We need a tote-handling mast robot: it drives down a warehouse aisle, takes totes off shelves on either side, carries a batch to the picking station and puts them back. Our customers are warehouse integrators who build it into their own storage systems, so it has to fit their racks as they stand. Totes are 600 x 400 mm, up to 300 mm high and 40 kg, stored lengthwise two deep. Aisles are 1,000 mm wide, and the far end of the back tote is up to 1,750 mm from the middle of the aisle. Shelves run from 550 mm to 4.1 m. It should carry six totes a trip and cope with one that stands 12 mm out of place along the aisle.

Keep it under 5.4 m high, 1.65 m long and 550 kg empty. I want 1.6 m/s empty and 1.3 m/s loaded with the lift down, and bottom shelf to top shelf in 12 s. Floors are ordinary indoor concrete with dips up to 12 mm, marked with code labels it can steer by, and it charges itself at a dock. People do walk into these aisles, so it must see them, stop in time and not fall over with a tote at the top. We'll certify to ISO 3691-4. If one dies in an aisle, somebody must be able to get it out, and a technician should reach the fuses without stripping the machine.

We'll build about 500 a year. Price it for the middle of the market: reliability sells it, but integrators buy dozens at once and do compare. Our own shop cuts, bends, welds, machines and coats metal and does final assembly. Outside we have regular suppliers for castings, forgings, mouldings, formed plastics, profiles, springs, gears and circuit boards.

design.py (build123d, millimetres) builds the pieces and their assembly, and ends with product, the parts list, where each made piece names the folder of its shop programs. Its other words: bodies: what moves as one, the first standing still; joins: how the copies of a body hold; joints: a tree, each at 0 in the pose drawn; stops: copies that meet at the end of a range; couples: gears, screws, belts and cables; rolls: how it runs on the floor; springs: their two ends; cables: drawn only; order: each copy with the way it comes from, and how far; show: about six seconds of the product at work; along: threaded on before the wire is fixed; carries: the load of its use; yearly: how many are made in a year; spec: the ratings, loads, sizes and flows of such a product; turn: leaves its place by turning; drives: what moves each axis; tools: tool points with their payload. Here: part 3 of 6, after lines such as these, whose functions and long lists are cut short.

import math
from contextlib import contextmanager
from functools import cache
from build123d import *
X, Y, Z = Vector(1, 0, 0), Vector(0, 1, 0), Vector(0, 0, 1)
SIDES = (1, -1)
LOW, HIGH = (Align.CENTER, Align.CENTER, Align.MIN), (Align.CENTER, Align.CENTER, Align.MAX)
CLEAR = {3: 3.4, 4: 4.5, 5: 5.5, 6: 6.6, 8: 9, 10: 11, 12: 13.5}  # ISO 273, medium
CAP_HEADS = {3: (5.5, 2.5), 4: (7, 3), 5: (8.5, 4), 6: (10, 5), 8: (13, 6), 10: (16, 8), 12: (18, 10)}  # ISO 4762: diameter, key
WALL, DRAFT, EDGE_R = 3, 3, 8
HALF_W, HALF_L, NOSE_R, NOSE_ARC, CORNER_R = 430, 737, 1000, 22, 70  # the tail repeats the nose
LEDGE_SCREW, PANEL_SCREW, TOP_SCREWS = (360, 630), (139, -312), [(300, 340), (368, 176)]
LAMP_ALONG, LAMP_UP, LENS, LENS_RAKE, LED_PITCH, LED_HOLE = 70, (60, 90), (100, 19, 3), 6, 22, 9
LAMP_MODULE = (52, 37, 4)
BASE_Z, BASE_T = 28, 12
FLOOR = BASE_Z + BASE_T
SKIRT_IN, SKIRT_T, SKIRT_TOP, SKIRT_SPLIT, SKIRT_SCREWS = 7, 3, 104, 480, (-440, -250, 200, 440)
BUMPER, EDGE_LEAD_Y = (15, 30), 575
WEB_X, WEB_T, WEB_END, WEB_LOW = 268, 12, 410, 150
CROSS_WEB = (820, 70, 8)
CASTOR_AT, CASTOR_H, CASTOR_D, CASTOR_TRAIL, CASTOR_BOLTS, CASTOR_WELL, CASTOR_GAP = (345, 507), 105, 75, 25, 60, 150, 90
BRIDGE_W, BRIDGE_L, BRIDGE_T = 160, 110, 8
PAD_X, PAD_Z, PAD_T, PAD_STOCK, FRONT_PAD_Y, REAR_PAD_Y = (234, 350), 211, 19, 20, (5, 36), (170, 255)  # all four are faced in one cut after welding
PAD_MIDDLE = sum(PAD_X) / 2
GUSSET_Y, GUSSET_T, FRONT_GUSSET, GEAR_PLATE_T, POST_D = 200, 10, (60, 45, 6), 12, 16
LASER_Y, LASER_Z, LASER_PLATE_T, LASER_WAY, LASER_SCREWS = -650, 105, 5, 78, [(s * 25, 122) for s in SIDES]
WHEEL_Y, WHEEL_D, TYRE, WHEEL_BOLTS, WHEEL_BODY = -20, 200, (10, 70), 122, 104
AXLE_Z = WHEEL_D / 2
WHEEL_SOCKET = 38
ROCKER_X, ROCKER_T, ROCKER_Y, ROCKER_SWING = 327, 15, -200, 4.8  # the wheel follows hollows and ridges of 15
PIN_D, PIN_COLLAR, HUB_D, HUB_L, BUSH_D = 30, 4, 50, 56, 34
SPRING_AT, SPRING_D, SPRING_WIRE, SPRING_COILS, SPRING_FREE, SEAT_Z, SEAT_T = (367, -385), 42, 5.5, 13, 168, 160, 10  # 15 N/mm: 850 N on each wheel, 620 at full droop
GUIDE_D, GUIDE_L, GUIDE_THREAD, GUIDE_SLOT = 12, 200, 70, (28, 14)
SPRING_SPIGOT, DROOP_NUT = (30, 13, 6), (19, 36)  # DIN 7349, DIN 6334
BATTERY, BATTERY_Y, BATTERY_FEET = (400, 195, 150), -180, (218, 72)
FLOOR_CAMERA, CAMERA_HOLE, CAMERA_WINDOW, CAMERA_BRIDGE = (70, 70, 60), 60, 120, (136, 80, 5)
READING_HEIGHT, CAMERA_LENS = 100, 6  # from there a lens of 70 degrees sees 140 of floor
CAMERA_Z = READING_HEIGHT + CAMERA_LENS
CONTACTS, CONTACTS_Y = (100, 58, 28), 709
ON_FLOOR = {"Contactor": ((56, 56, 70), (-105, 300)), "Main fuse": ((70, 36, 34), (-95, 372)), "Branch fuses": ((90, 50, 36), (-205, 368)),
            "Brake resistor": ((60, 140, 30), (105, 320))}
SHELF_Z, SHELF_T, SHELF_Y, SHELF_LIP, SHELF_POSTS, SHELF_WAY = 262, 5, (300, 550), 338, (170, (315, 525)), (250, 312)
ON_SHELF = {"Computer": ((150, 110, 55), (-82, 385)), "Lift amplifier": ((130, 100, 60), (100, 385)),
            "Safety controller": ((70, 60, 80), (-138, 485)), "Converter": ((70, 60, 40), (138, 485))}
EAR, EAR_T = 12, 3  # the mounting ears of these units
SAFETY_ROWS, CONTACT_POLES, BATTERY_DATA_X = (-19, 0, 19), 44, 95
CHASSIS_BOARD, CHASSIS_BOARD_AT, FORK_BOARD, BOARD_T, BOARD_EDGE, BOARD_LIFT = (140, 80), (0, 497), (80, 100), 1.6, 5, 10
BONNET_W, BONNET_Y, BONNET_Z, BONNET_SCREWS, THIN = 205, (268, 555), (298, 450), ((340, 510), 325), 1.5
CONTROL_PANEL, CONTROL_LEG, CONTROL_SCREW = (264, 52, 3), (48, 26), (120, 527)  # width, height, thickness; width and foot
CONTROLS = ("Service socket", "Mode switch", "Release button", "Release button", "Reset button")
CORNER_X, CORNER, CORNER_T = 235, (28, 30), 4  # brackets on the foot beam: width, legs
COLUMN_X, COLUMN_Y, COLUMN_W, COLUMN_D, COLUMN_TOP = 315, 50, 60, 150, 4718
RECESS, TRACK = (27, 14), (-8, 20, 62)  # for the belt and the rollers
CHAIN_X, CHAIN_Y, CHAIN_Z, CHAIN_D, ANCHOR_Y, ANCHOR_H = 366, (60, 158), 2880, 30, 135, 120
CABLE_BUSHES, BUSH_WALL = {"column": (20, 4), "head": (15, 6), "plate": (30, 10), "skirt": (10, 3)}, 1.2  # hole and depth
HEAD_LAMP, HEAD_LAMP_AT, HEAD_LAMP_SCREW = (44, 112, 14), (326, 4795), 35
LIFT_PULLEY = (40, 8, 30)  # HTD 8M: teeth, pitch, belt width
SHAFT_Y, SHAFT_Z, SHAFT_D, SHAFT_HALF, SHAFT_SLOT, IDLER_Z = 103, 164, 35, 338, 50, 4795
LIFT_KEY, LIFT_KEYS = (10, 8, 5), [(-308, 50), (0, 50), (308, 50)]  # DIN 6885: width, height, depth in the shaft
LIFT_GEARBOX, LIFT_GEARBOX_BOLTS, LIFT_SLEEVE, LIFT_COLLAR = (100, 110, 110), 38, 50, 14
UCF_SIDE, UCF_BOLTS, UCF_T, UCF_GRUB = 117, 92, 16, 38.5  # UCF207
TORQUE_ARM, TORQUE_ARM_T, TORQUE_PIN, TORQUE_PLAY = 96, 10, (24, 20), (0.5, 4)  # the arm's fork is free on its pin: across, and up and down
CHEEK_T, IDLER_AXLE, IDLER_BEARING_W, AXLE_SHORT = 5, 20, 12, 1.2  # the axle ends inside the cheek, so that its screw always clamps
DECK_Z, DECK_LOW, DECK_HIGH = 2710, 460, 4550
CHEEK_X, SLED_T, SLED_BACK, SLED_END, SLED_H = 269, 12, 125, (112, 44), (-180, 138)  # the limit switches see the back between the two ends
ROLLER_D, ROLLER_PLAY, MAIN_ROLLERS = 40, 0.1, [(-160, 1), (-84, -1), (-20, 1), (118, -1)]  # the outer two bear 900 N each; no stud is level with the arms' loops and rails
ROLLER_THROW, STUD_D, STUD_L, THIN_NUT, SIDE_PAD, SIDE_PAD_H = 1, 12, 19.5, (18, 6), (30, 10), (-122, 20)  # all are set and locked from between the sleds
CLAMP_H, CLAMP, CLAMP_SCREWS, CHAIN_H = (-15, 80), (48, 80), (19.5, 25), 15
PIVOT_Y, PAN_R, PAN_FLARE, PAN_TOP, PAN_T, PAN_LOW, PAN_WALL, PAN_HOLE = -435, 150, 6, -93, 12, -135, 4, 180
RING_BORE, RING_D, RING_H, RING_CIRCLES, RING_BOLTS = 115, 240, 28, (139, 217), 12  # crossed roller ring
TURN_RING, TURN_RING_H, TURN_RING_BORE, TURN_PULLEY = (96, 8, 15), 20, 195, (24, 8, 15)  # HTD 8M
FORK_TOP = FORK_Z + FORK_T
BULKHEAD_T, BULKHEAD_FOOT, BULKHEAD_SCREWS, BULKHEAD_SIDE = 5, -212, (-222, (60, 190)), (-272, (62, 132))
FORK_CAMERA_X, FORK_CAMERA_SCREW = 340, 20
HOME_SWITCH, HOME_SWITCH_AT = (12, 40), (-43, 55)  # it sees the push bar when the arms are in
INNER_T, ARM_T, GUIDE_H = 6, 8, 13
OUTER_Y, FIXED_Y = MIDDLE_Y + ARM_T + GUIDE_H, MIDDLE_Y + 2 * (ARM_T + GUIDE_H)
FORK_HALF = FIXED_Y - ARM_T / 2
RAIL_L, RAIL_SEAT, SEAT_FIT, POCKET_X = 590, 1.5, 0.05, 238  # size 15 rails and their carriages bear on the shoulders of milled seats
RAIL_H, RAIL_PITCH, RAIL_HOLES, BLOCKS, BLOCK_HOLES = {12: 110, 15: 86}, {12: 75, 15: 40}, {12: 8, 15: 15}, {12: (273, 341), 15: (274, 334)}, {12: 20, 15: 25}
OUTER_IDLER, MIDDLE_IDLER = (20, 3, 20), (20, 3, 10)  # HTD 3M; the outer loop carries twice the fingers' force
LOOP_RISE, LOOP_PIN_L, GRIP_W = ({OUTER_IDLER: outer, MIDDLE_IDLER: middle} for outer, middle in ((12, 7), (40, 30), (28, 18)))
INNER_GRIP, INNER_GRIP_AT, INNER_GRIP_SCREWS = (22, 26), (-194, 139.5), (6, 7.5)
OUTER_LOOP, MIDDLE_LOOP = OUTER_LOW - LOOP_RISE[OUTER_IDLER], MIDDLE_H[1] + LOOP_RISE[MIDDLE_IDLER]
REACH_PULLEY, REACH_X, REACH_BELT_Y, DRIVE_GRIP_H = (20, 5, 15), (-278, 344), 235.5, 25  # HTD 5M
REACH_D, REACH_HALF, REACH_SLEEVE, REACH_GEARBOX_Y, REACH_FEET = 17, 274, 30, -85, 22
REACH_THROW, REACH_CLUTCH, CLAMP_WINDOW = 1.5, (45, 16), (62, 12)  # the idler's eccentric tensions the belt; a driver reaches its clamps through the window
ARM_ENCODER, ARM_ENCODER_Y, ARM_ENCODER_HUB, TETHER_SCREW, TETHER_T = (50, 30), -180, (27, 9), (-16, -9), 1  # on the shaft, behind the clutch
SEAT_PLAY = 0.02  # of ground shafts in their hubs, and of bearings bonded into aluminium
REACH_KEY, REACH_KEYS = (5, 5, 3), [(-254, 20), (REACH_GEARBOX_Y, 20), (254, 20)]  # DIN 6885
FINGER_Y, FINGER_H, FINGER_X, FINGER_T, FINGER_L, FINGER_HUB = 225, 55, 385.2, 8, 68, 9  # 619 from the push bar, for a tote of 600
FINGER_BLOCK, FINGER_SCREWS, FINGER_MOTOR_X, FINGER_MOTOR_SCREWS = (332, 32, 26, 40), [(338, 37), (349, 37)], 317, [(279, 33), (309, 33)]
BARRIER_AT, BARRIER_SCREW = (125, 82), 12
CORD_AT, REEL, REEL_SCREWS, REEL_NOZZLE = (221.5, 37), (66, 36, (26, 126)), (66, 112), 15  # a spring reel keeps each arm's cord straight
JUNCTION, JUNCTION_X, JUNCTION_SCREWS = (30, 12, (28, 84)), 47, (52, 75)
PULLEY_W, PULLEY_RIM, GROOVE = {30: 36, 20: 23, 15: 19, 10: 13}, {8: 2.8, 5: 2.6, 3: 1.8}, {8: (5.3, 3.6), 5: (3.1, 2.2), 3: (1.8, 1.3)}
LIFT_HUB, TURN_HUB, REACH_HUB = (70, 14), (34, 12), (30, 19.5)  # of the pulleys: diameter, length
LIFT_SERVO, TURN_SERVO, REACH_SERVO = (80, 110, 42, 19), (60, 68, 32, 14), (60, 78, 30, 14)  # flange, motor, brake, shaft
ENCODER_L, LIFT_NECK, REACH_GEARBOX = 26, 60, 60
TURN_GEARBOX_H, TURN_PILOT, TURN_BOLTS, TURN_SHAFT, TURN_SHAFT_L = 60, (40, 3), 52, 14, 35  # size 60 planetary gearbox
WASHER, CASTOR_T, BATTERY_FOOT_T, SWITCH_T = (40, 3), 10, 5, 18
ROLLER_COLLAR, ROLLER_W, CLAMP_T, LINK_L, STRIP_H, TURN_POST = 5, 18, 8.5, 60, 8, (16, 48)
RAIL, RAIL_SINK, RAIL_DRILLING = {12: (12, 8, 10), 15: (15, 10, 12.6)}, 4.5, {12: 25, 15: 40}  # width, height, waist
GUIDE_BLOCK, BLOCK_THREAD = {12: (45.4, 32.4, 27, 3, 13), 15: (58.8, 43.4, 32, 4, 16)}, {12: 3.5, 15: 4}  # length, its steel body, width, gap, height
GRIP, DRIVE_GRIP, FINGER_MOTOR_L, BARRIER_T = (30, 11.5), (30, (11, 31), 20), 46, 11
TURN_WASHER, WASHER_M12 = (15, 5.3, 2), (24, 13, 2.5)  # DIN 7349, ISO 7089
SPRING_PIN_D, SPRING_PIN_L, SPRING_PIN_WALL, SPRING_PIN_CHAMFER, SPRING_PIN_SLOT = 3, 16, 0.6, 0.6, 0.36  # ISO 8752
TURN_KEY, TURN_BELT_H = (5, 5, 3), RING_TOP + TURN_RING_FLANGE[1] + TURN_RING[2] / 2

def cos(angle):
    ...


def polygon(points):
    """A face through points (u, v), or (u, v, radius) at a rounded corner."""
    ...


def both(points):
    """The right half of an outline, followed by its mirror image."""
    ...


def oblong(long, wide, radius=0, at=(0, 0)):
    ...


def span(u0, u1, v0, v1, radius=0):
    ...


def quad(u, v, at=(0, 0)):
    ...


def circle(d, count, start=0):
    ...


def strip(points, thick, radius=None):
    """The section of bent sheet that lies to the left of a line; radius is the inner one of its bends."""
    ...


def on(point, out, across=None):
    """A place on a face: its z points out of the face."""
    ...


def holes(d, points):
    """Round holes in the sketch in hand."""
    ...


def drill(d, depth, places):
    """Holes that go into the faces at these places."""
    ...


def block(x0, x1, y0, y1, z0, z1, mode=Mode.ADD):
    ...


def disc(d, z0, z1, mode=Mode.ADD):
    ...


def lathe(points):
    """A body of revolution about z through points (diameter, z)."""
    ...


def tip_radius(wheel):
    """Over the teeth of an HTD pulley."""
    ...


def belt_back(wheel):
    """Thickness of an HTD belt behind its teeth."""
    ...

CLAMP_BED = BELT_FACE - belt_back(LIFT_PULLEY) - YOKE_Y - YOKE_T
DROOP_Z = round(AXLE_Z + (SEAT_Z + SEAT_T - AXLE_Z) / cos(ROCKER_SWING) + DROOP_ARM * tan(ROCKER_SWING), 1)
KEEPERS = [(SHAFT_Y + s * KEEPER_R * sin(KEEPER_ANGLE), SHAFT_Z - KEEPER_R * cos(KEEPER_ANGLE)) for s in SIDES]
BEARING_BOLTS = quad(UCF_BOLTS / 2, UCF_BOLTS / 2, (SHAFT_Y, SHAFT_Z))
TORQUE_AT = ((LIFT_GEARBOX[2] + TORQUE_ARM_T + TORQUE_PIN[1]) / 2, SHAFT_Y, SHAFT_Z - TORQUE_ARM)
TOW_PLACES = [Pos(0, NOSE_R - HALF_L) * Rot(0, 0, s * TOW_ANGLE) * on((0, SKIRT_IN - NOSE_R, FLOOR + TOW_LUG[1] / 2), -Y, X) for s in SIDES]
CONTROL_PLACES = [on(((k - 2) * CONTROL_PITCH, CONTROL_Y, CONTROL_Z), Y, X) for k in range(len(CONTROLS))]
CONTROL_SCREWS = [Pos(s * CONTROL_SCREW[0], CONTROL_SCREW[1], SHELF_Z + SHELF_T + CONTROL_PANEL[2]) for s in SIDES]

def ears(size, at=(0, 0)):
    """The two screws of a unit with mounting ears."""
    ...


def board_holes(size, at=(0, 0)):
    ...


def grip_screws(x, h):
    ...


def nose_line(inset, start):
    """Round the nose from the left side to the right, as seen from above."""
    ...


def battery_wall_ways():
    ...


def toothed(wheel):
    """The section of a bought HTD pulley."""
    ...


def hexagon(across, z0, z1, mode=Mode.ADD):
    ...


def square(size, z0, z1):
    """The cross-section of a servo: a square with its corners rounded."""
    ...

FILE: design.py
def corner_screws():
    return [Pos(0, -CORNER[1] / 2, CORNER_T), on((0, -CORNER_T, CORNER[1] / 2), -Y)]


@cache
def make_dowel(d, long):
    with BuildPart() as pin:
        disc(d, 0, long)
        chamfer(pin.edges().filter_by(GeomType.CIRCLE), d / 10)
    return pin.part


@cache
def make_guide_bolt():
    with BuildPart() as bolt:
        disc(GUIDE_D, -BASE_T, GUIDE_L)
        chamfer(bolt.edges().filter_by(GeomType.CIRCLE), 1)
        hexagon(GUIDE_D / 2, GUIDE_L - 6, GUIDE_L, Mode.SUBTRACT)
    return bolt.part


@cache
def make_ring(outside, bore, high):
    """A washer, or one ring of a ball bearing."""
    with BuildPart() as ring:
        disc(outside, 0, high)
        disc(bore, 0, high, Mode.SUBTRACT)
    return ring.part


@cache
def make_bush(bore, outside, long, flange, thick):
    with BuildPart() as bush:
        lathe([(bore, thick - long), (outside, thick - long), (outside, 0), (flange, 0), (flange, thick), (bore + 1, thick), (bore, thick - 0.5)])
    return bush.part


@cache
def make_cable_bush(d, deep):
    with BuildPart() as bush:
        lathe([(d - 2 * BUSH_WALL, -deep), (d, -deep), (d, 0), (d + 3, 0), (d + 3, 1.5, 1), (d - 2 * BUSH_WALL, 1.5, 1)])
    return bush.part


def make_spring_pin_pin():
    with BuildPart() as pin:
        with Locations((0, 0, -SPRING_PIN_L / 2)):
            Cylinder(SPRING_PIN_D / 2, SPRING_PIN_L)
            chamfer(pin.edges().filter_by(GeomType.CIRCLE), SPRING_PIN_CHAMFER, 0.5 * SPRING_PIN_WALL)
            Cylinder(SPRING_PIN_D / 2 - SPRING_PIN_WALL, SPRING_PIN_L, mode=Mode.SUBTRACT)
        with Locations((0, -SPRING_PIN_D / 2, -SPRING_PIN_L / 2)):
            Box(SPRING_PIN_SLOT, SPRING_PIN_D, SPRING_PIN_L, mode=Mode.SUBTRACT)
    return pin.part


@cache
def make_key(size, long):
    with BuildPart() as key:
        with BuildSketch():
            SlotOverall(long, size[0])
        extrude(amount=size[1])
    return key.part


@cache
def make_standoff(d, long):
    with BuildPart() as standoff:
        hexagon(CAP_HEADS[d][0], 0, long)
        disc(d, -d - 2, 0)
        drill(d, 8, [(0, 0, long)])
    return standoff.part


@cache
def make_buffer(d, high, thread, stud):
    with BuildPart() as buffer:
        lathe([(0, -stud), (thread, -stud), (thread, 0), (d, 0), (d, high, 1), (0, high)])
    return buffer.part


# Bought: wheel drives, about the axle, z outward from the rocker plate

@cache
def make_wheel_housing():
    with BuildPart() as housing:
        lathe([(84, -100), (92, -100), (92, -18), (WHEEL_BODY, -18), (WHEEL_BODY, 0), (136, 0), (136, 8), (110, 8), (110, 50), (20.2, 50), (20.2, -4), (84, -4)])
        with Locations((0, 0, -59)), PolarLocations(48, 24):
            Box(7.8, 3, 82)  # cooling ribs
        drill(6, 8, [(*p, 8) for p in circle(WHEEL_BOLTS, 8)])
    return housing.part


@cache
def make_wheel_stator():
    with BuildPart() as stator:
        lathe([(53, -88), (78, -88, 3), (78, -78), (84, -78), (84, -28), (78, -28), (78, -18, 3), (53, -18)])
    return stator.part


@cache
def make_wheel_rotor():
    with BuildPart() as rotor:
        lathe([(0, -99), (20, -99), (20, -78), (52, -78), (52, -28), (20, -28), (20, 51), (0, 51)])
    return rotor.part


@cache
def make_wheel_driver():
    with BuildPart() as cap:
        lathe([(0, -132), (98, -132, 4), (98, -100), (0, -100)])
        with Locations((0, 0, -136)), GridLocations(10, 0, 7, 1):
            Box(3, 50, 8)  # cooling fins
        with Locations(*((0, s * WHEEL_SOCKET, -142) for s in SIDES)):
            Cylinder(8, 12, align=LOW)  # sockets for supply and CAN, and for the safe encoder
    return cap.part


@cache
def make_wheel_hub():
    inner, outer = TYRE
    with BuildPart() as hub:
        lathe([(110.2, inner), (164, inner), (164, outer), (150, outer), (146, outer - 6), (0, outer - 6), (0, 52), (110.2, 52)])
        drill(7, 5, [(*p, outer - 6) for p in circle(124, 8)])
    return hub.part


@cache
def make_tyre():
    inner, outer = TYRE
    with BuildPart() as tyre:
        lathe([(164, inner), (WHEEL_D, inner, 6), (WHEEL_D, outer, 6), (164, outer)])
    return tyre.part


# Bought: castors, from the face of the plate

@cache
def make_castor_plate():
    with BuildPart() as plate:
        extrude(span(-40, 40, -40, 40, 8), -CASTOR_T)
        lathe([(0, -CASTOR_T), (30, -CASTOR_T), (30, -16), (44, -16), (44, -21), (0, -21)])  # king pin and race
        drill(8, CASTOR_T, [(*p, 0) for p in quad(CASTOR_BOLTS / 2, CASTOR_BOLTS / 2)])
    return plate.part


@cache
def make_castor_fork():
    axle = CASTOR_D / 2 - CASTOR_H
    with BuildPart() as fork:
        lathe([(30.1, -CASTOR_T - 0.1), (68, -CASTOR_T - 0.1), (68, -27), (0, -27), (0, -21.1), (44.1, -21.1), (44.1, -15.9), (30.1, -15.9)])
        extrude(Plane.YZ * polygon([(-26, -26), (CASTOR_TRAIL - 12, axle - 16, 14), (CASTOR_TRAIL + 18, axle - 16, 14), (30, -26)]), 10.9, both=True)
        drill(15.1, 30, [on((15, CASTOR_TRAIL, axle), X)])
    return fork.part


@cache
def make_castor_wheels():
    with BuildPart() as wheels:
        lathe([(0, -31), (CASTOR_D, -31, 4), (CASTOR_D, -11, 2), (15, -11), (15, 11), (CASTOR_D, 11, 2), (CASTOR_D, 31, 4), (0, 31)])
    return wheels.part


# Bought: servos, from the flange, the shaft toward -z

@cache
def make_servo(size):
    flange, long, _, shaft = size
    with BuildPart() as motor:
        square(flange, 0, long)
        disc(shaft + 0.2, 0, long, Mode.SUBTRACT)
        disc(flange / 2 + 1, 12, long - 10, Mode.SUBTRACT)
        block(-12, 12, flange / 2, flange / 2 + 12, long - 30, long - 6)  # the power socket
    return motor.part


@cache
def make_servo_rotor(size, reach):
    flange, long, brake, shaft = size
    with BuildPart() as rotor:
        disc(shaft, -reach, long + brake + 8)
        disc(flange / 2, 12.2, long - 10.2)
    return rotor.part


@cache
def make_servo_brake(size):
    flange, long, brake, shaft = size
    with BuildPart() as unit:
        square(flange, long, long + brake)
        disc(shaft + 0.2, long, long + brake, Mode.SUBTRACT)
    return unit.part


@cache
def make_servo_encoder(size):
    flange, long, brake, shaft = size
    start = long + brake
    with BuildPart() as cap:
        square(flange - 4, start, start + ENCODER_L)
        fillet(cap.edges().group_by(Axis.Z)[-1], 3)
        disc(shaft + 4, start, start + 9, Mode.SUBTRACT)
        block(-9, 9, flange / 2 - 2, flange / 2 + 8, start + 4, start + 20)  # the encoder's socket
    return cap.part


def crown_wheel(outside, play=0, mode=Mode.ADD):
    """The bevel wheel on a right-angle gearbox's output, or the room for it."""
    with Locations((0.4 * outside, 0, 0)):
        Cylinder(0.8 * outside + play, outside / 6 + 2 * play, rotation=(0, 90, 0), mode=mode)


def hollow_output(outside, bore, long, key):
    """Along x, with its keyway on top."""
    with BuildPart() as sleeve:
        Cylinder(outside / 2, long, rotation=(0, 90, 0))
        crown_wheel(outside)
        Cylinder(bore / 2, long, rotation=(0, 90, 0), mode=Mode.SUBTRACT)
        block(-long, long, -key[0] / 2, key[0] / 2, 0, key_top(bore, key) + 0.3, Mode.SUBTRACT)
    return sleeve.part


def key_top(d, key):
    return d / 2 - key[2] + key[1]


@cache
def make_lift_gearbox():
    deep, high, wide = LIFT_GEARBOX
    with BuildPart() as box:
        extrude(Plane.YZ * polygon(oblong(deep, high, 8)), wide / 2, both=True)
        extrude(Plane.XZ.offset(-deep / 2) * polygon(oblong(LIFT_SERVO[0], LIFT_SERVO[0], 10)), -LIFT_NECK)  # the planetary stage
        drill(LIFT_SLEEVE + 0.2, wide, [on((wide / 2, 0, 0), X)])
        crown_wheel(LIFT_SLEEVE, 0.1, Mode.SUBTRACT)
        drill(LIFT_SERVO[3] + 0.2, LIFT_NECK + deep / 2, [on((0, deep / 2 + LIFT_NECK, 0), Y)])
        drill(8, 20, [on((wide / 2, *p), X) for p in quad(LIFT_GEARBOX_BOLTS, LIFT_GEARBOX_BOLTS)])
    return box.part


def collar_screw(height):
    """It keeps the gearbox in its place along the shaft."""
    return Pos(-(LIFT_GEARBOX[2] + LIFT_COLLAR) / 2, 0, height)


@cache
def make_lift_output():
    with BuildPart() as sleeve:
        add(hollow_output(LIFT_SLEEVE, SHAFT_D, LIFT_GEARBOX[2], LIFT_KEY))
        with BuildSketch(Plane.YZ.offset(-LIFT_GEARBOX[2] / 2)):
            Circle(LIFT_SLEEVE / 2)
            holes(SHAFT_D, [(0, 0)])
        extrude(amount=-LIFT_COLLAR)
        drill(6, LIFT_SLEEVE / 2, [collar_screw(LIFT_SLEEVE / 2)])
    return sleeve.part


@cache
def make_reach_gearbox():
    half = REACH_GEARBOX / 2
    with BuildPart() as box:
        square(REACH_GEARBOX, -half, half)
        drill(REACH_SLEEVE + 0.2, REACH_GEARBOX, [on((half, 0, 0), X)])
        crown_wheel(REACH_SLEEVE, 0.1, Mode.SUBTRACT)
        drill(REACH_SERVO[3] + 0.2, half, [(0, 0, half)])
        drill(5, 12, [on((*p, -half), -Z) for p in quad(REACH_FEET, REACH_FEET)])
    return box.part


@cache
def make_reach_output():
    return hollow_output(REACH_SLEEVE, REACH_D, REACH_GEARBOX, REACH_KEY)

@cache
def make_reach_clutch():
    """On the end of the gearbox's hollow output: friction rings, disc springs and their nut."""
    d, long = REACH_CLUTCH
    with BuildPart() as clutch:
        lathe([(0, 0), (REACH_SLEEVE - 2, 0), (REACH_SLEEVE - 2, 1), (d, 1), (d, long - 7), (d - 4, long - 5), (0, long - 5)])
        hexagon(32, long - 5, long)
        disc(REACH_D, 0, long, Mode.SUBTRACT)
    return clutch.part


def tether_screw():
    return on((TETHER_SCREW[0], -FORK_TOP - TETHER_T, TETHER_SCREW[1]), -Y)


@cache
def make_arm_encoder():
    """It rides on the reach shaft; its spring tether goes down, along +y, to the fork's base."""
    (d, long), (hub, _), (x, z) = ARM_ENCODER, ARM_ENCODER_HUB, TETHER_SCREW
    with BuildPart() as encoder:
        lathe([(hub + 0.1, 0), (d, 0, 2), (d, long, 2), (hub + 0.1, long)])
        disc(hub + 10.2, 9.9, long - 9.9, Mode.SUBTRACT)
        block(-d / 2 - 6, 3 - d / 2, -6, 6, long / 2 - 6, long / 2 + 6)  # the socket
        block(x - 6, x + 6, hub / 2, -FORK_TOP, -TETHER_T, 0)
        block(x - 6, x + 6, -FORK_TOP - TETHER_T, -FORK_TOP, z - 6, 0)
        drill(CLEAR[4], TETHER_T, [tether_screw()])
    return encoder.part


def encoder_hub_screw(radius):
    return on((0, -radius, ARM_ENCODER[1] + ARM_ENCODER_HUB[1] / 2), -Y)


@cache
def make_arm_encoder_hub():
    (_, long), (d, collar) = ARM_ENCODER, ARM_ENCODER_HUB
    with BuildPart() as hub:
        disc(d, 0, long + collar)
        disc(d + 10, 10, long - 10)
        disc(REACH_D, 0, long + collar, Mode.SUBTRACT)
        drill(4, d / 2, [encoder_hub_screw(d / 2)])
    return hub.part


@cache
def make_turn_gearbox():
    with BuildPart() as box:
        disc(TURN_SERVO[0], 0, TURN_GEARBOX_H - 16)
        square(TURN_SERVO[0], TURN_GEARBOX_H - 16, TURN_GEARBOX_H)
        disc(TURN_PILOT[0], -TURN_PILOT[1], 0)
        disc(TURN_SHAFT + 0.2, -TURN_PILOT[1], TURN_GEARBOX_H, Mode.SUBTRACT)
        disc(44, 20, 34, Mode.SUBTRACT)
        drill(5, 8, [on((*p, 0), -Z) for p in circle(TURN_BOLTS, 4, 45)])
    return box.part


@cache
def make_turn_output():
    tip = -TURN_SHAFT_L
    with BuildPart() as shaft:
        disc(TURN_SHAFT, tip, 21)
        disc(43.8, 20.1, 33.9)  # the planet carrier
        disc(TURN_SHAFT + 0.2, 24, 34, Mode.SUBTRACT)  # round the sun wheel
        block(0, key_top(TURN_SHAFT, TURN_KEY), -2.5, 2.5, tip + 1, tip + 26)
    return shaft.part


# Bought: belt drives

def pulley(wheel, bore, hub=None, key=None, screw=0):
    """About z with the belt's middle at 0; the hub lies toward +z, keyway and set screw toward +x."""
    half, face = PULLEY_W[wheel[2]] / 2, (wheel[2] + 1) / 2
    with BuildPart() as body:
        extrude(toothed(wheel), face, both=True)
        for z in (-half, face):
            disc(2 * (tip_radius(wheel) + PULLEY_RIM[wheel[1]]), z, z + half - face)
        if hub:
            disc(hub[0], half, half + hub[1])
            block(0, key_top(bore, key) + 0.3, -key[0] / 2, key[0] / 2, -half, half + hub[1], Mode.SUBTRACT)
            drill(screw, hub[0] / 2, [on((hub[0] / 2, 0, half + hub[1] / 2), X)])
        Cylinder(bore / 2, 200, mode=Mode.SUBTRACT)
    return body.part


@cache
def make_lift_pulley():
    return pulley(LIFT_PULLEY, SHAFT_D, LIFT_HUB, LIFT_KEY, 6)


@cache
def make_turn_pulley():
    return pulley(TURN_PULLEY, TURN_SHAFT, TURN_HUB, TURN_KEY, 5)


@cache
def make_reach_pulley():
    return pulley(REACH_PULLEY, REACH_D, REACH_HUB, REACH_KEY, 4)


@cache
def make_lift_idler():
    half = PULLEY_W[LIFT_PULLEY[2]] / 2
    with BuildPart() as idler:
        add(pulley(LIFT_PULLEY, 37))
        drill(42 + SEAT_PLAY, IDLER_BEARING_W, [on((0, 0, s * half), s * Z) for s in SIDES])  # seats for 6004 bearings
    return idler.part


@cache
def make_idler(wheel, bore):
    return pulley(wheel, bore + 0.05)


@cache
def make_reach_idler_stud():
    """About the idler's axis, from the plate's face. A key in the shank's end turns it to tension the belt."""
    rise, half, long = FORK_HALF - REACH_BELT_Y, PULLEY_W[REACH_PULLEY[2]] / 2 + 0.1, ARM_T + THIN_NUT[1] + 1.5
    with BuildPart() as stud:
        lathe([(0, 0), (24, 0), (24, 4), (17, 8), (17, rise - half), (12, rise - half), (12, rise + half), (16, rise + half), (16, rise + half + 2.5), (0, rise + half + 2.5)])
        with Locations((REACH_THROW, 0)):
            Cylinder(STUD_D / 2, long, align=HIGH)
        extrude(Pos(REACH_THROW, 0, -long) * polygon(circle(6 / cos(30), 6)), 6, mode=Mode.SUBTRACT)
    return stud.part


@cache
def make_belt(first, second, apart):
    """The back of a belt round wheels at the origin and at x = apart."""
    r, s = tip_radius(first), tip_radius(second)
    u = (r - s) / apart
    v = math.sqrt(1 - u * u)
    with BuildPart() as belt:
        for grow, mode in ((belt_back(first), Mode.ADD), (0, Mode.SUBTRACT)):
            a, b = r + grow, s + grow
            with BuildSketch():
                with BuildLine():
                    ThreePointArc((a * u, a * v), (-a, 0), (a * u, -a * v))
                    Line((a * u, -a * v), (apart + b * u, -b * v))
                    ThreePointArc((apart + b * u, -b * v), (apart + b, 0), (apart + b * u, b * v))
                    Line((apart + b * u, b * v), (a * u, a * v))
                make_face()
            extrude(amount=first[2] / 2, both=True, mode=mode)
    return belt.part


@cache
def make_clamp_bed():
    """From the back of the yoke to the back of the belt."""
    with BuildPart() as bed:
        extrude(polygon(oblong(*CLAMP)), CLAMP_BED)
        drill(CLEAR[5], CLAMP_BED, [(*p, CLAMP_BED) for p in quad(*CLAMP_SCREWS)])
    return bed.part


@cache
def make_clamp_jaw():
    half = LIFT_PULLEY[2] / 2 + 0.2
    with BuildPart() as jaw:
        extrude(polygon(oblong(*CLAMP)), CLAMP_T)
        block(-half, half, -CLAMP[1], CLAMP[1], 0, belt_back(LIFT_PULLEY), Mode.SUBTRACT)
        with Locations((0, 0, belt_back(LIFT_PULLEY))), GridLocations(0, LIFT_PULLEY[1], 1, CLAMP[1] // LIFT_PULLEY[1] - 1):
            Box(2 * half, GROOVE[LIFT_PULLEY[1]][0], GROOVE[LIFT_PULLEY[1]][1], align=LOW, mode=Mode.SUBTRACT)
        drill(5, CLAMP_T, [(*p, CLAMP_T) for p in quad(*CLAMP_SCREWS)])
    return jaw.part


def loop_grip(idler, long, wide, belt, screws):
    """The belt is pushed sideways into its toothed slot; belt is how far it runs off the clamp's middle."""
    land = GUIDE_H + ARM_T / 2 - tip_radius(idler)
    with BuildPart() as grip:
        block(-long / 2, long / 2, -wide / 2, wide / 2, 0, GRIP[1])
        block(-long, long, belt - idler[2] / 2 - 0.2, wide, land - belt_back(idler), land, Mode.SUBTRACT)
        drill(4, 5.5, [on((*p, 0), -Z) for p in screws])
    return grip.part


@cache
def make_loop_grip(idler):
    return loop_grip(idler, GRIP[0], GRIP_W[idler], 0, grip_screws(0, 0))


@cache
def make_inner_grip():
    return loop_grip(MIDDLE_IDLER, *INNER_GRIP, MIDDLE_LOOP - INNER_GRIP_AT[1], quad(*INNER_GRIP_SCREWS))


@cache
def make_drive_grip():
    """Placed on the outer plate's inner face, at the height of the pulleys' axes."""
    long, (low, top), deep = DRIVE_GRIP
    land = tip_radius(REACH_PULLEY)
    with BuildPart() as grip:
        block(-long / 2, long / 2, -deep, 0, low, top)
        block(-long, long, -deep, REACH_BELT_Y + REACH_PULLEY[2] / 2 + 0.2 - OUTER_Y + ARM_T / 2, land, land + belt_back(REACH_PULLEY), Mode.SUBTRACT)
        drill(4, 10, [on((x, 0, h), Y) for x, h in grip_screws(0, DRIVE_GRIP_H)])
    return grip.part


# Bought: bearings and guides

@cache
def make_shaft_bearing():
    """UCF207."""
    with BuildPart() as housing:
        extrude(polygon(oblong(UCF_SIDE, UCF_SIDE, 12)), UCF_T)
        lathe([(0, UCF_T), (90, UCF_T), (86, 34, 2), (0, 34)])
        disc(46.3, 0, 34, Mode.SUBTRACT)
        disc(60, 13, 25, Mode.SUBTRACT)
        drill(14, UCF_T, [(*p, UCF_T) for p in quad(UCF_BOLTS / 2, UCF_BOLTS / 2)])
    return housing.part


def grub_screws(radius):
    return [Rot(0, 0, s * 60) * on((0, radius, UCF_GRUB), Y) for s in SIDES]


@cache
def make_shaft_bearing_ring():
    with BuildPart() as ring:
        lathe([(SHAFT_D, 1.5), (46, 1.5), (46, 13.1), (59.9, 13.1), (59.9, 24.9), (46, 24.9), (46, 44.4), (SHAFT_D, 44.4)])
        drill(8, 10, grub_screws(23))
    return ring.part


@cache
def make_roller_stud():
    """About the roller's axis. A key in the shank's end turns the roller to its track, and a nut locks it."""
    top = ROLLER_COLLAR + ROLLER_W
    with BuildPart() as stud:
        lathe([(0, 0), (20, 0), (20, ROLLER_COLLAR - 0.1), (14, ROLLER_COLLAR - 0.1), (14, top - 3.9), (20, top - 3.9), (20, top), (0, top)])
        with Locations((ROLLER_THROW, 0)):
            Cylinder(STUD_D / 2, STUD_L, align=HIGH)
        extrude(Pos(ROLLER_THROW, 0, -STUD_L) * polygon(circle(6 / cos(30), 6)), 6, mode=Mode.SUBTRACT)
    return stud.part


@cache
def make_roller():
    top = ROLLER_COLLAR + ROLLER_W
    with BuildPart() as roller:
        lathe([(14.05, ROLLER_COLLAR), (ROLLER_D, ROLLER_COLLAR, 1.5), (ROLLER_D, top, 1.5), (20.5, top), (20.5, top - 4), (14.05, top - 4)])
    return roller.part


@cache
def make_side_pad():
    """From the sled's outer face; it is screwed out until it all but touches the track's floor."""
    (d, thick), top = SIDE_PAD, COLUMN_X + TRACK[0] - CHEEK_X - SLED_T - 2 * ROLLER_PLAY
    with BuildPart() as pad:
        lathe([(0, -STUD_L), (STUD_D, -STUD_L), (STUD_D, top - thick), (d, top - thick), (d, top, 2), (0, top)])
        hexagon(6, -STUD_L, 6 - STUD_L, Mode.SUBTRACT)
    return pad.part


def slewing_track(play):
    d = (RING_BORE + RING_D) / 2 + play
    return [(d, 0), (d, 6), (d + 16, RING_H / 2), (d, RING_H - 6), (d, RING_H)]


@cache
def make_slewing_outer_ring():
    with BuildPart() as ring:
        lathe([*slewing_track(0.3), (RING_D, RING_H, 1), (RING_D, 0, 1)])
        drill(CLEAR[8], RING_H, [(*p, RING_H) for p in circle(RING_CIRCLES[1], RING_BOLTS, 15)])
    return ring.part


@cache
def make_slewing_inner_ring():
    with BuildPart() as ring:
        lathe([*slewing_track(0), (RING_BORE, RING_H, 1), (RING_BORE, 0, 1)])
        drill(8, RING_H, [(*p, RING_H) for p in circle(RING_CIRCLES[0], RING_BOLTS)])
    return ring.part


def rail_section(size, play):
    half, high, waist = RAIL[size][0] / 2 + play, RAIL[size][1] + play, RAIL[size][2] / 2 + play
    race = RAIL[size][1] - 3
    return Plane.YZ * polygon(both([(half, 0), (half, race - 1.4 + play), (waist, race - 0.4), (waist, race + 0.4), (half, race + 1.4 - play), (half, high)]))


@cache
def make_rail(size):
    with BuildPart() as rail:
        extrude(rail_section(size, 0), RAIL_L / 2, both=True)
        with Locations((0, 0, RAIL[size][1])), GridLocations(RAIL_DRILLING[size], 0, RAIL_L // RAIL_DRILLING[size] + 1, 1):
            CounterBoreHole(CLEAR[3] / 2, 3, RAIL_SINK)
    return rail.part


@cache
def make_rail_carriage(size):
    long, body, wide, gap, high = GUIDE_BLOCK[size]
    with BuildPart() as carriage:
        block(-body / 2, body / 2, -wide / 2, wide / 2, gap, high)
        block(-long / 2, long / 2, 0.5 - wide / 2, wide / 2 - 0.5, gap, high - 0.5)  # end caps with wipers
        extrude(rail_section(size, 0.04), long, both=True, mode=Mode.SUBTRACT)
        drill(3, BLOCK_THREAD[size] + 0.5, carriage_threads(size))
    return carriage.part


def carriage_threads(size):
    return [(*p, GUIDE_BLOCK[size][-1]) for p in quad(BLOCK_HOLES[size] / 2, BLOCK_HOLES[size] / 2)]


@cache
def make_stop_post(d, long, stud):
    with BuildPart() as post:
        lathe([(0, -stud), (d / 2, -stud), (d / 2, 0), (d, 0), (d, long, 1), (0, long)])
        hexagon(d / 2 - 2, long - 5, long, Mode.SUBTRACT)
    return post.part


@cache
def make_chain_link():
    """The end bracket of a drag chain, from the face that it is screwed to."""
    with BuildPart() as link:
        extrude(polygon(oblong(CHAIN_D, LINK_L, 3)), CHAIN_D)
        drill(5, 12, [on((0, s * 15, 0), -Z) for s in SIDES])
    return link.part


# Bought: electrics

@cache
def make_battery():
    long, wide, high = BATTERY
    with BuildPart() as battery:
        extrude(polygon(oblong(long, wide, 6)), high)
        fillet(battery.edges().group_by(Axis.Z)[-1], 4)
        extrude(polygon(oblong(2 * BATTERY_FEET[0] + 24, 2 * BATTERY_FEET[1] + 24, 6)), BATTERY_FOOT_T)
        drill(CLEAR[8], BATTERY_FOOT_T, [(*p, BATTERY_FOOT_T) for p in quad(*BATTERY_FEET)])
        block(-150, -60, wide / 2, wide / 2 + STRIP_H, high - 50, high - 20)  # power and charge sockets
        block(BATTERY_DATA_X - 18, BATTERY_DATA_X + 18, wide / 2, wide / 2 + STRIP_H, high - 44, high - 26)  # CAN and the charger's pilot
    return battery.part


def eared(size, screw, at=(0, 0)):
    """The case of a unit, with its mounting ears."""
    extrude(polygon(oblong(*size[:2], 3)), size[2])
    extrude(polygon(oblong(size[0] + 2 * EAR, 2 * EAR, 3, at)), EAR_T)
    drill(CLEAR[screw], EAR_T, [(*p, EAR_T) for p in ears(size, at)])


@cache
def make_unit(size, screw, fins=0, rows=(0,)):
    """A boxed electrical unit with its sockets in rows on top."""
    long, wide, high = size
    with BuildPart() as unit:
        eared(size, screw)
        for y in rows:
            block(4 - long / 2, long / 2 - 4, y - 8, y + 8, high, high + STRIP_H)
        if fins:
            with Locations(*((0, s * (wide / 4 + 8), high) for s in SIDES)), GridLocations(long / fins, 0, fins - 1, 1):
                Box(long / fins / 2, wide / 2 - 8, high / 3, mode=Mode.SUBTRACT)
    return unit.part


@cache
def make_floor_camera():
    with BuildPart() as camera:
        eared(FLOOR_CAMERA, 5)
        lathe([(0, 0), (CAMERA_HOLE - 4, 0), (CAMERA_HOLE - 4, -10), (26, -10), (22, -CAMERA_LENS), (0, -CAMERA_LENS)])  # ring light and lens
        block(-10, 10, -8, 8, FLOOR_CAMERA[2], FLOOR_CAMERA[2] + STRIP_H)
    return camera.part


@cache
def make_charge_contacts():
    _, wide, high = CONTACTS
    with BuildPart() as contacts:
        eared(CONTACTS, 5, (0, -12))
        for s in SIDES:
            block(s * 26 - 18, s * 26 + 18, wide / 2, wide / 2 + 2, 6, high - 6)
            block(s * CONTACT_POLES - 5, s * CONTACT_POLES + 5, -wide / 2 - STRIP_H, -wide / 2 + 3, 5, high - 5)
        block(-3, 3, wide / 2, wide / 2 + 1, 6, high - 6)  # the pilot stands back: it makes last and breaks first
        block(CONTACT_POLES - 5, CONTACT_POLES + 5, -wide / 2, -wide / 2 + 10, high, high + STRIP_H)  # its socket
    return contacts.part


@cache
def make_laser_scanner():
    """From the foot of its back face."""
    with BuildPart() as scanner:
        extrude(polygon([(38, 0, 3), (-38, 0, 3), (-38, -70, 10), (38, -70, 10)]), 42)
        with Locations((0, -35)):
            Cylinder(33, 48, align=LOW)
            with Locations((0, 0, 48)):
                Cone(29, 33, 29, align=LOW)  # the window
            with Locations((0, 0, 77)):
                Cylinder(34, 10, align=LOW)
        block(-10, 10, -28, -10, -STRIP_H, 0)
        drill(4, 10, [on((x, 0, z - LASER_Z), Y) for x, z in LASER_SCREWS])
    return scanner.part


@cache
def make_safety_edge():
    deep, high = BUMPER
    with BuildPart() as edge:
        extrude(strip(nose_line(SKIRT_IN - deep, -SKIRT_SPLIT), deep), -high)
        outer = [e for group in (0, -1) for e in edge.edges().group_by(Axis.Z)[group]]
        fillet([e for e in outer if e.center().Y < -SKIRT_SPLIT - 1 and not polygon(nose_line(0, 0)).is_inside((e @ 0.5).project_to_plane(Plane.XY))], deep - 4)
    return edge.part


@cache
def make_stop_button():
    with BuildPart() as body:
        lathe([(0, -40), (20, -40), (20, -14), (22, -14), (22, 0), (29.5, 0), (29.5, 11, 1.2), (12, 11), (12, 3), (16, 3), (16, -1), (0, -1)])
    return body.part


@cache
def make_stop_head():
    with BuildPart() as head:
        lathe([(0, -1), (16, -1), (16, 3), (12, 3), (12, 11), (18, 11), (18, 18), (40, 18, 1.5), (40, 36, 9), (0, 36)])
    return head.part


@cache
def make_control():
    """The body of a flush button, key switch or socket."""
    with BuildPart() as body:
        lathe([(0, -36), (20, -36), (20, -14), (22, -14), (22, 0), (29.5, 0), (29.5, 11, 1.2), (23, 11), (23, 4), (25, 4), (25, 2), (0, 2)])
    return body.part


@cache
def make_control_cap(keyhole=False):
    with BuildPart() as cap:
        lathe([(0, 2), (25, 2), (25, 4), (23, 4), (23, 10.5, 1), (0, 10.5)])
        if keyhole:
            block(-1, 1, -4.5, 4.5, 5, 11, Mode.SUBTRACT)
    return cap.part


@cache
def make_panel_nut():
    with BuildPart() as nut:
        disc(29, 0, 6)
        disc(22, 0, 6, Mode.SUBTRACT)
        drill(3, 6, [(*p, 6) for p in circle(29.5, 6)])
    return nut.part


@cache
def make_isolator():
    with BuildPart() as switch:
        disc(22, -14, 0)
        lathe([(0, 0), (56, 0), (56, 6), (48, 14), (0, 14)])
        extrude(Plane.XY.offset(14) * polygon(oblong(52, 12, 5)), 18)  # the handle
    return switch.part


@cache
def make_isolator_contacts():
    with BuildPart() as contacts:
        extrude(polygon(oblong(50, 50, 4)), 60)
        drill(22, 14, [on((0, 0, 0), -Z)])
    return contacts.part


@cache
def make_antenna():
    with BuildPart() as antenna:
        lathe([(0, -14), (22, -14), (22, 0), (38, 0), (36, 8), (26, 14), (24, 48, 8), (0, 48)])
    return antenna.part


@cache
def make_nose_lamp():
    """Behind the nose wall, with its LEDs in the wall's holes."""
    long, high, thick = LAMP_MODULE
    with BuildPart() as lamp:
        extrude(polygon(oblong(long, high, 4)), -thick)
        with GridLocations(LED_PITCH, LAMP_UP[1] - LAMP_UP[0], 3, 2):
            Cylinder(2.5, WALL - 0.5, align=LOW)
    return lamp.part


@cache
def make_head_lamp():
    wide, high, thick = HEAD_LAMP
    with BuildPart() as lamp:
        extrude(polygon(oblong(wide, high, wide / 2 - 4)), thick)
        fillet(lamp.edges().group_by(Axis.Z)[-1], 8)
        drill(4, 9, [on((0, s * HEAD_LAMP_SCREW, 0), -Z) for s in SIDES])
    return lamp.part


@cache
def make_limit_switch():
    with BuildPart() as switch:
        extrude(polygon(oblong(56, 30, 3)), SWITCH_T)
        drill(CLEAR[4], SWITCH_T, [(s * 20, 0, SWITCH_T) for s in SIDES])
    return switch.part


@cache
def make_home_switch():
    """From its sensing face."""
    d, long = HOME_SWITCH
    with BuildPart() as switch:
        lathe([(0, 0), (d - 1, 0), (d, -0.5), (d, 6 - long), (d - 3, 6 - long), (d - 5, -long), (0, -long)])
    return switch.part


def reel_threads():
    return [on((0, 0, h), X) for h in REEL_SCREWS]


@cache
def make_cord_reel():
    """From the bulkhead's back, at deck level. The cord leaves by a nozzle under the drum; slip ring and socket lie above it."""
    deep, wide, (low, top) = REEL
    with BuildPart() as reel:
        extrude(Plane.XZ * polygon([(0, low), (0, top, 3), (-deep / 2, top, 6), (-deep, low + deep - 10, 20), (-deep, low, 26)]), wide / 2, both=True)
        with Locations(on((0, 0, CORD_AT[1]), X)):
            Cylinder(REEL_NOZZLE / 2 - 0.2, BULKHEAD_T, align=LOW)
        drill(4, 8, reel_threads())
    return reel.part


def junction_threads():
    return [on((0, -JUNCTION[1] / 2, h), -Y) for h in JUNCTION_SCREWS]


@cache
def make_junction_box():
    """At deck level, its cord grip toward -x. It is tapped through, and serves either arm."""
    long, deep, (low, top) = JUNCTION
    with BuildPart() as box:
        extrude(Plane.XZ * span(-long / 2, long / 2, low, top, 3), deep / 2, both=True)
        block(-long / 2 - 10, 0, -deep / 2, deep / 2, CORD_AT[1] - 5, CORD_AT[1] + 5)
        drill(4, deep, junction_threads())
    return box.part


@cache
def make_fork_camera():
    """From the underside of the fork's base."""
    with BuildPart() as camera:
        block(-18, 18, -28, 28, -30, 0)
        fillet(camera.edges().filter_by(Axis.X), 3)
        with Locations(on((18, 0, -15), X)):
            Cylinder(11, 5, align=LOW)
        drill(4, 11, [(0, s * FORK_CAMERA_SCREW, 0) for s in SIDES])
    return camera.part


@cache
def make_light_barrier():
    """From the back of the inner plate, with its lens in the plate's hole."""
    with BuildPart() as sensor:
        extrude(polygon(oblong(2 * BARRIER_SCREW + 10, 20, 2)), BARRIER_T)
        disc(10, -INNER_T, 0)
        drill(3, 7, [on((s * BARRIER_SCREW, 0, 0), -Z) for s in SIDES])
    return sensor.part


@cache
def make_finger_motor():
    """From the face at its shaft, which points along x."""
    _, _, wide, high = FINGER_BLOCK
    with BuildPart() as motor:
        block(-FINGER_MOTOR_L, 0, -wide / 2, wide / 2, 12 - high, 12)
        fillet(motor.edges().filter_by(Axis.X), 2)
        drill(6.1, 12, [on((0, 0, 0), X)])
        drill(4, wide, [on((x - FINGER_MOTOR_X, wide / 2, h - FINGER_H), Y) for x, h in FINGER_MOTOR_SCREWS])
    return motor.part


@cache
def make_finger_output():
    with BuildPart() as shaft:
        disc(6, -11.9, 10)
        block(2.5, 3, -3, 3, 2, 10, Mode.SUBTRACT)  # the flat for the set screw
    return shaft.part


# Where the pieces go, in the order in which they are fitted

places, bodies, joins, joints, stops, couples, springs, drives, order = {}, {"chassis": []}, [], [], [], [], [], [], []
bench = [order]
HANDS = ((1, "right"), (-1, "left"))
ARMS = ((1, "left"), (-1, "right"))  # seen along the fork
HERE, TAIL_END = Location(), Rot(0, 0, 180)
CARRIAGE, FORK = Pos(0, 0, DECK_Z), Pos(0, PIVOT_Y, DECK_Z)


def xyz(point):
    return [round(c, 3) + 0 for c in Vector(point.position if isinstance(point, Location) else point)]


def out(place):
    return Plane(place).z_dir


def flipped(side):
    """Turns a piece over for the left side."""
    return Rot(0, 0 if side > 0 else 180, 0)


def put(body, piece, *where):
    """Places copies of a piece on a body, and gives their names."""
    known = places.setdefault(piece, [])
    copies = [f"{piece}-{len(known) + k + 1}" for k in range(len(where))]
    known += where
    bodies.setdefault(body, []).extend(copies)
    return copies


def step(copies, way=Z, travel=60):
    bench[-1].append({"put": copies, "from": xyz(way), "travel": travel})
    return copies


def fit(body, piece, where, way=Z, travel=60):
    """One step of the order; gives the copy's name, or the names if there are several places."""
    if isinstance(where, Location):
        return step(put(body, piece, where), way, travel)[0]
    return step(put(body, piece, *where), way, travel)


def fit_along(body, piece, where, *path):
    bench[-1].append({"put": put(body, piece, *where), "path": list(path)})


def drive_in(body, piece, where, travel):
    """Screws, studs and pins come along their own axes."""
    ways = {}
    for place in where:
        ways.setdefault(tuple(xyz(out(place))), []).append(place)
    return [copy for way, alike in ways.items() for copy in fit(body, piece, alike, way, travel)]


def screw(body, kind, d, long, where, travel=0):
    return drive_in(body, f"{kind} screw M{d}x{long}", where, travel or long + 2)


def bolt_down(long, where):
    """M12 screws on washers, in the frame."""
    drive_in("chassis", "Washer M12", where, 35)
    screw("chassis", "Cap", 12, long, [p * Pos(0, 0, WASHER_M12[2]) for p in where], 50)


def thread_belt(body, piece, place):
    bench[-1].append({"put": put(body, piece, place), "in_place": "threaded"})
    return bodies[body][-1]


def join(how, copies, *others):
    joins.extend([copy, other, how] for copy in ([copies] if isinstance(copies, str) else copies) for other in others)


@contextmanager
def group(name, way=Z, travel=60, path=None):
    """What is fitted inside is built aside, and then put in as one."""
    bench.append([])
    yield
    steps = bench.pop()
    bench[-1].append({"group": name, "steps": steps})
    bench[-1].append({"put": ["@" + name], **({"path": path} if path else {"from": xyz(way), "travel": travel})})


def joint(kind, moves, base, at, axis, span=None, name=None):
    joints.append({"name": name or moves, "type": kind, "on": base, "moves": moves, "at": xyz(at), "axis": xyz(axis), **({"range": list(span)} if span else {})})


def couple(follows, drive, between, **how):
    couples.append({"follows": follows, "drive": drive, "between": between, **how})


def servo(axis, base, size, place):
    """Motor, brake, encoder and rotor of a gearmotor."""
    name = axis.capitalize()
    fixed = [f"{name} motor", *([f"{name} brake"] if size[2] else []), f"{name} encoder"]
    joint("hinge", f"{axis} rotor", base, place, out(place))
    return [copy for piece in fixed for copy in put(base, piece, place)] + put(f"{axis} rotor", f"{name} rotor", place)


def box_unit(body, piece, size, place, d, long):
    fit(body, piece, place, out(place))
    screw(body, "Cap", d, long, [place * Pos(*p, EAR_T) for p in ears(size)])


def circuit_board(body, piece, size, place):
    feet = [place * Pos(*p) for p in board_holes(size)]
    drive_in(body, "Board standoff", feet, 10)
    fit(body, piece, place * Pos(0, 0, BOARD_LIFT), out(place), 20)
    screw(body, "Button", 3, 6, [p * Pos(0, 0, BOARD_LIFT + BOARD_T) for p in feet])


def cable_bushes(body, size, where, wall, travel=12):
    join("press", drive_in(body, f"{size.capitalize()} cable bush", where, travel), wall)  # they snap in behind small barbs


def stop_button(place, panel):
    step(put("chassis", "Stop button", place) + put("chassis", "Stop button head", place), out(place), 50)
    fit("chassis", "Stop button nut", place * Pos(0, 0, -panel) * Rot(180, 0, 0), -out(place), 45)


def weld_frame():
    base = fit("chassis", "Base plate", Pos(0, 0, BASE_Z))
    webs = fit("chassis", "Side web", [Pos(s * (WEB_X + WEB_T / 2)) for s in SIDES])
    join("weld", webs, base)
    crosses = fit("chassis", "Cross web", [Pos(0, s * (WEB_END + CROSS_WEB[2] / 2)) for s in SIDES], Z, 120)
    wall = fit("chassis", "Battery wall", HERE, Z, 200)
    join("weld", [*crosses, wall], base, *webs)
    join("weld", fit("chassis", "Castor bridge", [Pos(*p) for p in quad(*CASTOR_AT)]), base)
    join("weld", fit("chassis", "Gearbox plate", Pos(*TORQUE_AT)), base)
    join("weld", fit("chassis", "Camera bridge", Pos(0, WHEEL_Y)), base)
    join("weld", fit("chassis", "Tow lug", [TAIL_END * p * Pos(0, 0, -SKIRT_T - 1) for p in TOW_PLACES]), base)
    join("weld", fit("chassis", "Laser plate", [end * Pos(0, LASER_Y) for end in (HERE, TAIL_END)]), base)
    join("weld", fit("chassis", "Ledge post", [Pos(*p, FLOOR) for p in quad(*LEDGE_SCREW)]), base)
    join("weld", fit("chassis", "Cover post", [Pos(s * x, y, FLOOR) for x, y in TOP_SCREWS for s in SIDES]), base)
    join("weld", fit("chassis", "Shelf post", [Pos(s * SHELF_POSTS[0], y, FLOOR) for s in SIDES for y in SHELF_POSTS[1]]), base)
    for s, web in zip(SIDES, webs):
        gusset = fit("chassis", "Gusset", Pos(0, GUSSET_Y + GUSSET_T / 2) * Rot(0, 0, 0 if s > 0 else 180), s * X, 100)
        join("weld", gusset, base, web)
        pad = Pos(s * PAD_MIDDLE, 0, PAD_Z)
        stay = fit("chassis", "Front gusset", Pos(0, FRONT_PAD_Y[1] - FRONT_GUSSET[2] / 2) * Rot(0, 0, 0 if s > 0 else 180), s * X, 100)
        join("weld", stay, web)
        join("weld", fit("chassis", "Front pad", pad), web, stay)
        join("weld", fit("chassis", "Rear pad", pad), web, gusset)
        join("weld", fit("chassis", "Rocker pin", on((s * (WEB_X + WEB_T), ROCKER_Y, AXLE_Z), s * X), s * X), web)
    ends = ((HERE, -Y), (TAIL_END, Y))
    skirts = [fit("chassis", piece, *end, 300) for piece, end in zip(("Nose skirt", "Tail skirt"), ends)]
    join("weld", skirts, base)
    for skirt, cross, (end, way) in zip(skirts, crosses[::-1], ends):  # after coating
        join("glue", fit("chassis", "Safety edge", end * Pos(0, 0, SKIRT_TOP), way, 300), skirt)
        cable_bushes("chassis", "skirt", [end * on((HALF_W - SKIRT_IN - SKIRT_T, -EDGE_LEAD_Y, SKIRT_TOP - BUMPER[1] / 2), -X)], skirt)
        cable_bushes("chassis", "plate", [end * on((0, -WEB_END - CROSS_WEB[2], FLOOR + CROSS_WEB[1] / 2), -Y)], cross)
    cable_bushes("chassis", "plate", battery_wall_ways(), wall, 60)
    drive_in("chassis", "Belt keeper", [on((s * (WEB_X + WEB_T), *p), s * X) for s in SIDES for p in KEEPERS], 15)
    drive_in("chassis", "Torque pin", [on(TORQUE_AT, -X)], 15)  # greased; the carriage's weight keeps the arm on one flank


def fit_castors():
    for k, (x, y) in enumerate(quad(*CASTOR_AT), 1):
        top, axle = Pos(x, y, CASTOR_H), on((x, y + CASTOR_TRAIL, CASTOR_D / 2), X)
        step(put("chassis", "Castor plate", top) + put(f"castor {k}", "Castor fork", top) + put(f"castor wheels {k}", "Castor wheels", axle), -Z, 100)
        joint("hinge", f"castor {k}", "chassis", top, Z)
        joint("hinge", f"castor wheels {k}", f"castor {k}", axle, X)
    screw("chassis", "Cap", 8, 16, [Pos(*p, CASTOR_H + BRIDGE_T) for at in quad(*CASTOR_AT) for p in quad(CASTOR_BOLTS / 2, CASTOR_BOLTS / 2, at)])

def fit_rocker(s, hand):
    rocker, wheel, rotor, way = f"{hand} rocker", f"{hand} wheel", f"{hand} wheel rotor", s * X
    pivot = on((s * (WEB_X + WEB_T + PIN_COLLAR + 2), ROCKER_Y, AXLE_Z), way)
    axle, foot = on((s * (ROCKER_X + ROCKER_T), WHEEL_Y, AXLE_Z), way, -s * Z), Pos(s * SPRING_AT[0], SPRING_AT[1], FLOOR)
    with group(rocker, way, 260):
        plate = fit(rocker, "Rocker plate", Pos(s * (ROCKER_X + ROCKER_T / 2)))
        hub = fit(rocker, "Rocker hub", pivot, -way)
        seat = fit(rocker, "Spring seat", foot * Pos(0, 0, SEAT_Z + SEAT_T / 2 - FLOOR) * flipped(s))
        join("weld", [hub, seat], plate)
        join("press", drive_in(rocker, "Rocker bush", [pivot * Rot(180, 0, 0), pivot * Pos(0, 0, HUB_L)], 30), hub)
        parts = [(rocker, "Wheel housing"), (rocker, "Wheel stator"), (rocker, "Wheel driver"), (rotor, "Wheel rotor"), (wheel, "Wheel hub"), (wheel, "Tyre")]
        _, stator, _, spinner, output, _ = step([put(*part, axle)[0] for part in parts], way, 170)
        screw(rocker, "Cap", 6, 22, [axle * Pos(*p, -ROCKER_T) * Rot(180, 0, 0) for p in circle(WHEEL_BOLTS, 8)], 160)
    end = pivot * Pos(0, 0, HUB_L + 2.3)
    fit("chassis", "End washer", end, way)
    screw("chassis", "Cap", 8, 20, [end * Pos(0, 0, WASHER[1])])
    with group(f"{hand} spring", way, 80):  # it goes in held short in a spring compressor, which comes off when the nut is on
        fit("chassis", "Spring spigot", foot)
        spring = fit("chassis", "Suspension spring", foot)
    fit("chassis", "Guide bolt", foot, Z, 150)
    nut = fit("chassis", "Droop nut", foot * Pos(0, 0, DROOP_Z - FLOOR))  # set with the robot on a level floor, which takes out the frame's scatter and the tyre's wear
    fit("chassis", "Thin nut M12", foot * Pos(0, 0, DROOP_Z + DROOP_NUT[1] - FLOOR), Z, 25)
    fit("chassis", "Side skirt", Pos(s * (HALF_W - SKIRT_IN - SKIRT_T / 2)), way)
    screw("chassis", "Button", 6, 12, [on((s * (HALF_W - SKIRT_IN), y, BASE_Z + BASE_T / 2), way) for y in SKIRT_SCREWS])
    joint("hinge", rocker, "chassis", pivot, X, (-ROCKER_SWING, ROCKER_SWING))
    joint("hinge", wheel, rocker, axle, X)
    joint("hinge", rotor, rocker, axle, X)
    couple(rotor, wheel, [spinner, output], ratio=9, unit=True)
    stops.extend([{"joint": rocker, "at": ROCKER_SWING, "between": [plate, "Base plate-1"]}, {"joint": rocker, "at": -ROCKER_SWING, "between": [seat, nut]}])
    springs.append({"copy": spring, "from": ["chassis", xyz(foot)], "to": [rocker, xyz(foot * Pos(0, 0, SEAT_Z - FLOOR))]})
    drives.append({"joint": wheel, "by": [stator, spinner], "rated": 26, "peak": 70, "speed": 1032, "brake": True})


LIFT_AXIS = Pos(0, SHAFT_Y, SHAFT_Z)
LIFT_FLANGE = LIFT_AXIS * on((0, LIFT_GEARBOX[0] / 2 + LIFT_NECK, 0), Y, Z)


def fit_lift_drive():
    shaft, seat = "lift shaft", SHAFT_D / 2 - LIFT_KEY[2]
    with group("lift drive", Z, 150):
        fit(shaft, "Lift shaft", LIFT_AXIS)
        fit(shaft, "Lift key", LIFT_AXIS * Pos(0, 0, seat))
        step(put("chassis", "Lift gearbox", LIFT_AXIS) + put(shaft, "Lift gearbox output", LIFT_AXIS) + servo("lift", "chassis", LIFT_SERVO, LIFT_FLANGE), -X, 400)
        screw(shaft, "Set", 6, 6, [LIFT_AXIS * collar_screw(SHAFT_D / 2 + 6)])
        fit("chassis", "Torque arm", LIFT_AXIS * Pos(LIFT_GEARBOX[2] / 2), X, 300)
        screw("chassis", "Cap", 8, 25, [LIFT_AXIS * on((LIFT_GEARBOX[2] / 2 + TORQUE_ARM_T, *p), X) for p in quad(LIFT_GEARBOX_BOLTS, LIFT_GEARBOX_BOLTS)])
        for s, (x, _) in zip(SIDES, LIFT_KEYS[::-2]):
            bearing, wheel = LIFT_AXIS * on((s * WEB_X, 0, 0), -s * X, -s * Y), LIFT_AXIS * on((s * COLUMN_X, 0, 0), -s * X, Z)
            step(put("chassis", "Shaft bearing", bearing) + put(shaft, "Shaft bearing ring", bearing), s * X, 120)
            fit(shaft, "Lift key", LIFT_AXIS * Pos(x, 0, seat))
            fit(shaft, "Lift pulley", wheel, s * X)
            screw(shaft, "Set", 8, 8, [bearing * p for p in grub_screws(SHAFT_D / 2 + 8)])
            screw(shaft, "Set", 6, 12, [wheel * on((key_top(SHAFT_D, LIFT_KEY) + 12, 0, (PULLEY_W[LIFT_PULLEY[2]] + LIFT_HUB[1]) / 2), X)])
    for pair in (BEARING_BOLTS[:2], BEARING_BOLTS[2:]):
        bolt_down(30, [on((s * (WEB_X - UCF_T), *p), -s * X) for s in SIDES for p in pair])
    joint("hinge", shaft, "chassis", LIFT_AXIS, X)
    couple("lift rotor", shaft, ["Lift rotor-1", "Lift gearbox output-1"], ratio=30, unit=True)


def fit_electrics():
    fit("chassis", "Battery", Pos(0, BATTERY_Y, FLOOR), Z, 200)
    screw("chassis", "Cap", 8, 16, [Pos(*p, FLOOR + BATTERY_FOOT_T) for p in quad(*BATTERY_FEET, (0, BATTERY_Y))])
    box_unit("chassis", "Floor camera", FLOOR_CAMERA, Pos(0, WHEEL_Y, CAMERA_Z), 5, 12)
    contacts = Pos(0, CONTACTS_Y, FLOOR)
    fit_along("chassis", "Charge contacts", [contacts], [0, -16, 0], [0, 0, 120])
    screw("chassis", "Cap", 5, 12, [contacts * Pos(*p, EAR_T) for p in ears(CONTACTS, (0, -12))])
    for piece, (size, at) in ON_FLOOR.items():
        box_unit("chassis", piece, size, Pos(*at, FLOOR), 5, 12)
    for n, end in enumerate((HERE, TAIL_END), 1):  # one for each way of travel
        cable_bushes("chassis", "plate", [end * on((0, LASER_Y + LASER_PLATE_T, LASER_WAY), Y)], f"Laser plate-{n}")
        fit("chassis", "Laser scanner", end * Pos(0, LASER_Y, LASER_Z))
        screw("chassis", "Cap", 4, 12, [end * on((x, LASER_Y + LASER_PLATE_T, z), Y) for x, z in LASER_SCREWS])
    top = SHELF_Z + SHELF_T
    with group("electrics", Z, 100):
        shelf = fit("chassis", "Electrics shelf", HERE)
        cable_bushes("chassis", "plate", [on((s * (BONNET_W - THIN), *SHELF_WAY), s * X) for s in SIDES], shelf)
        for piece, (size, at) in ON_SHELF.items():
            box_unit("chassis", piece, size, Pos(*at, top), 4, 8)
        circuit_board("chassis", "Chassis board", CHASSIS_BOARD, Pos(*CHASSIS_BOARD_AT, top))
        with group("controls", Z, 100):
            fit("chassis", "Control panel", HERE)
            for piece, place in zip(CONTROLS, CONTROL_PLACES):
                step(put("chassis", piece, place) + put("chassis", f"{piece} cap", place), Y, 40)
            fit("chassis", "Control nut", [p * on((0, 0, -CONTROL_PANEL[2]), -Z) for p in CONTROL_PLACES], -Y, 40)
        screw("chassis", "Button", 5, 8, CONTROL_SCREWS)
    screw("chassis", "Cap", 5, 12, [Pos(s * SHELF_POSTS[0], y, top) for s in SIDES for y in SHELF_POSTS[1]])
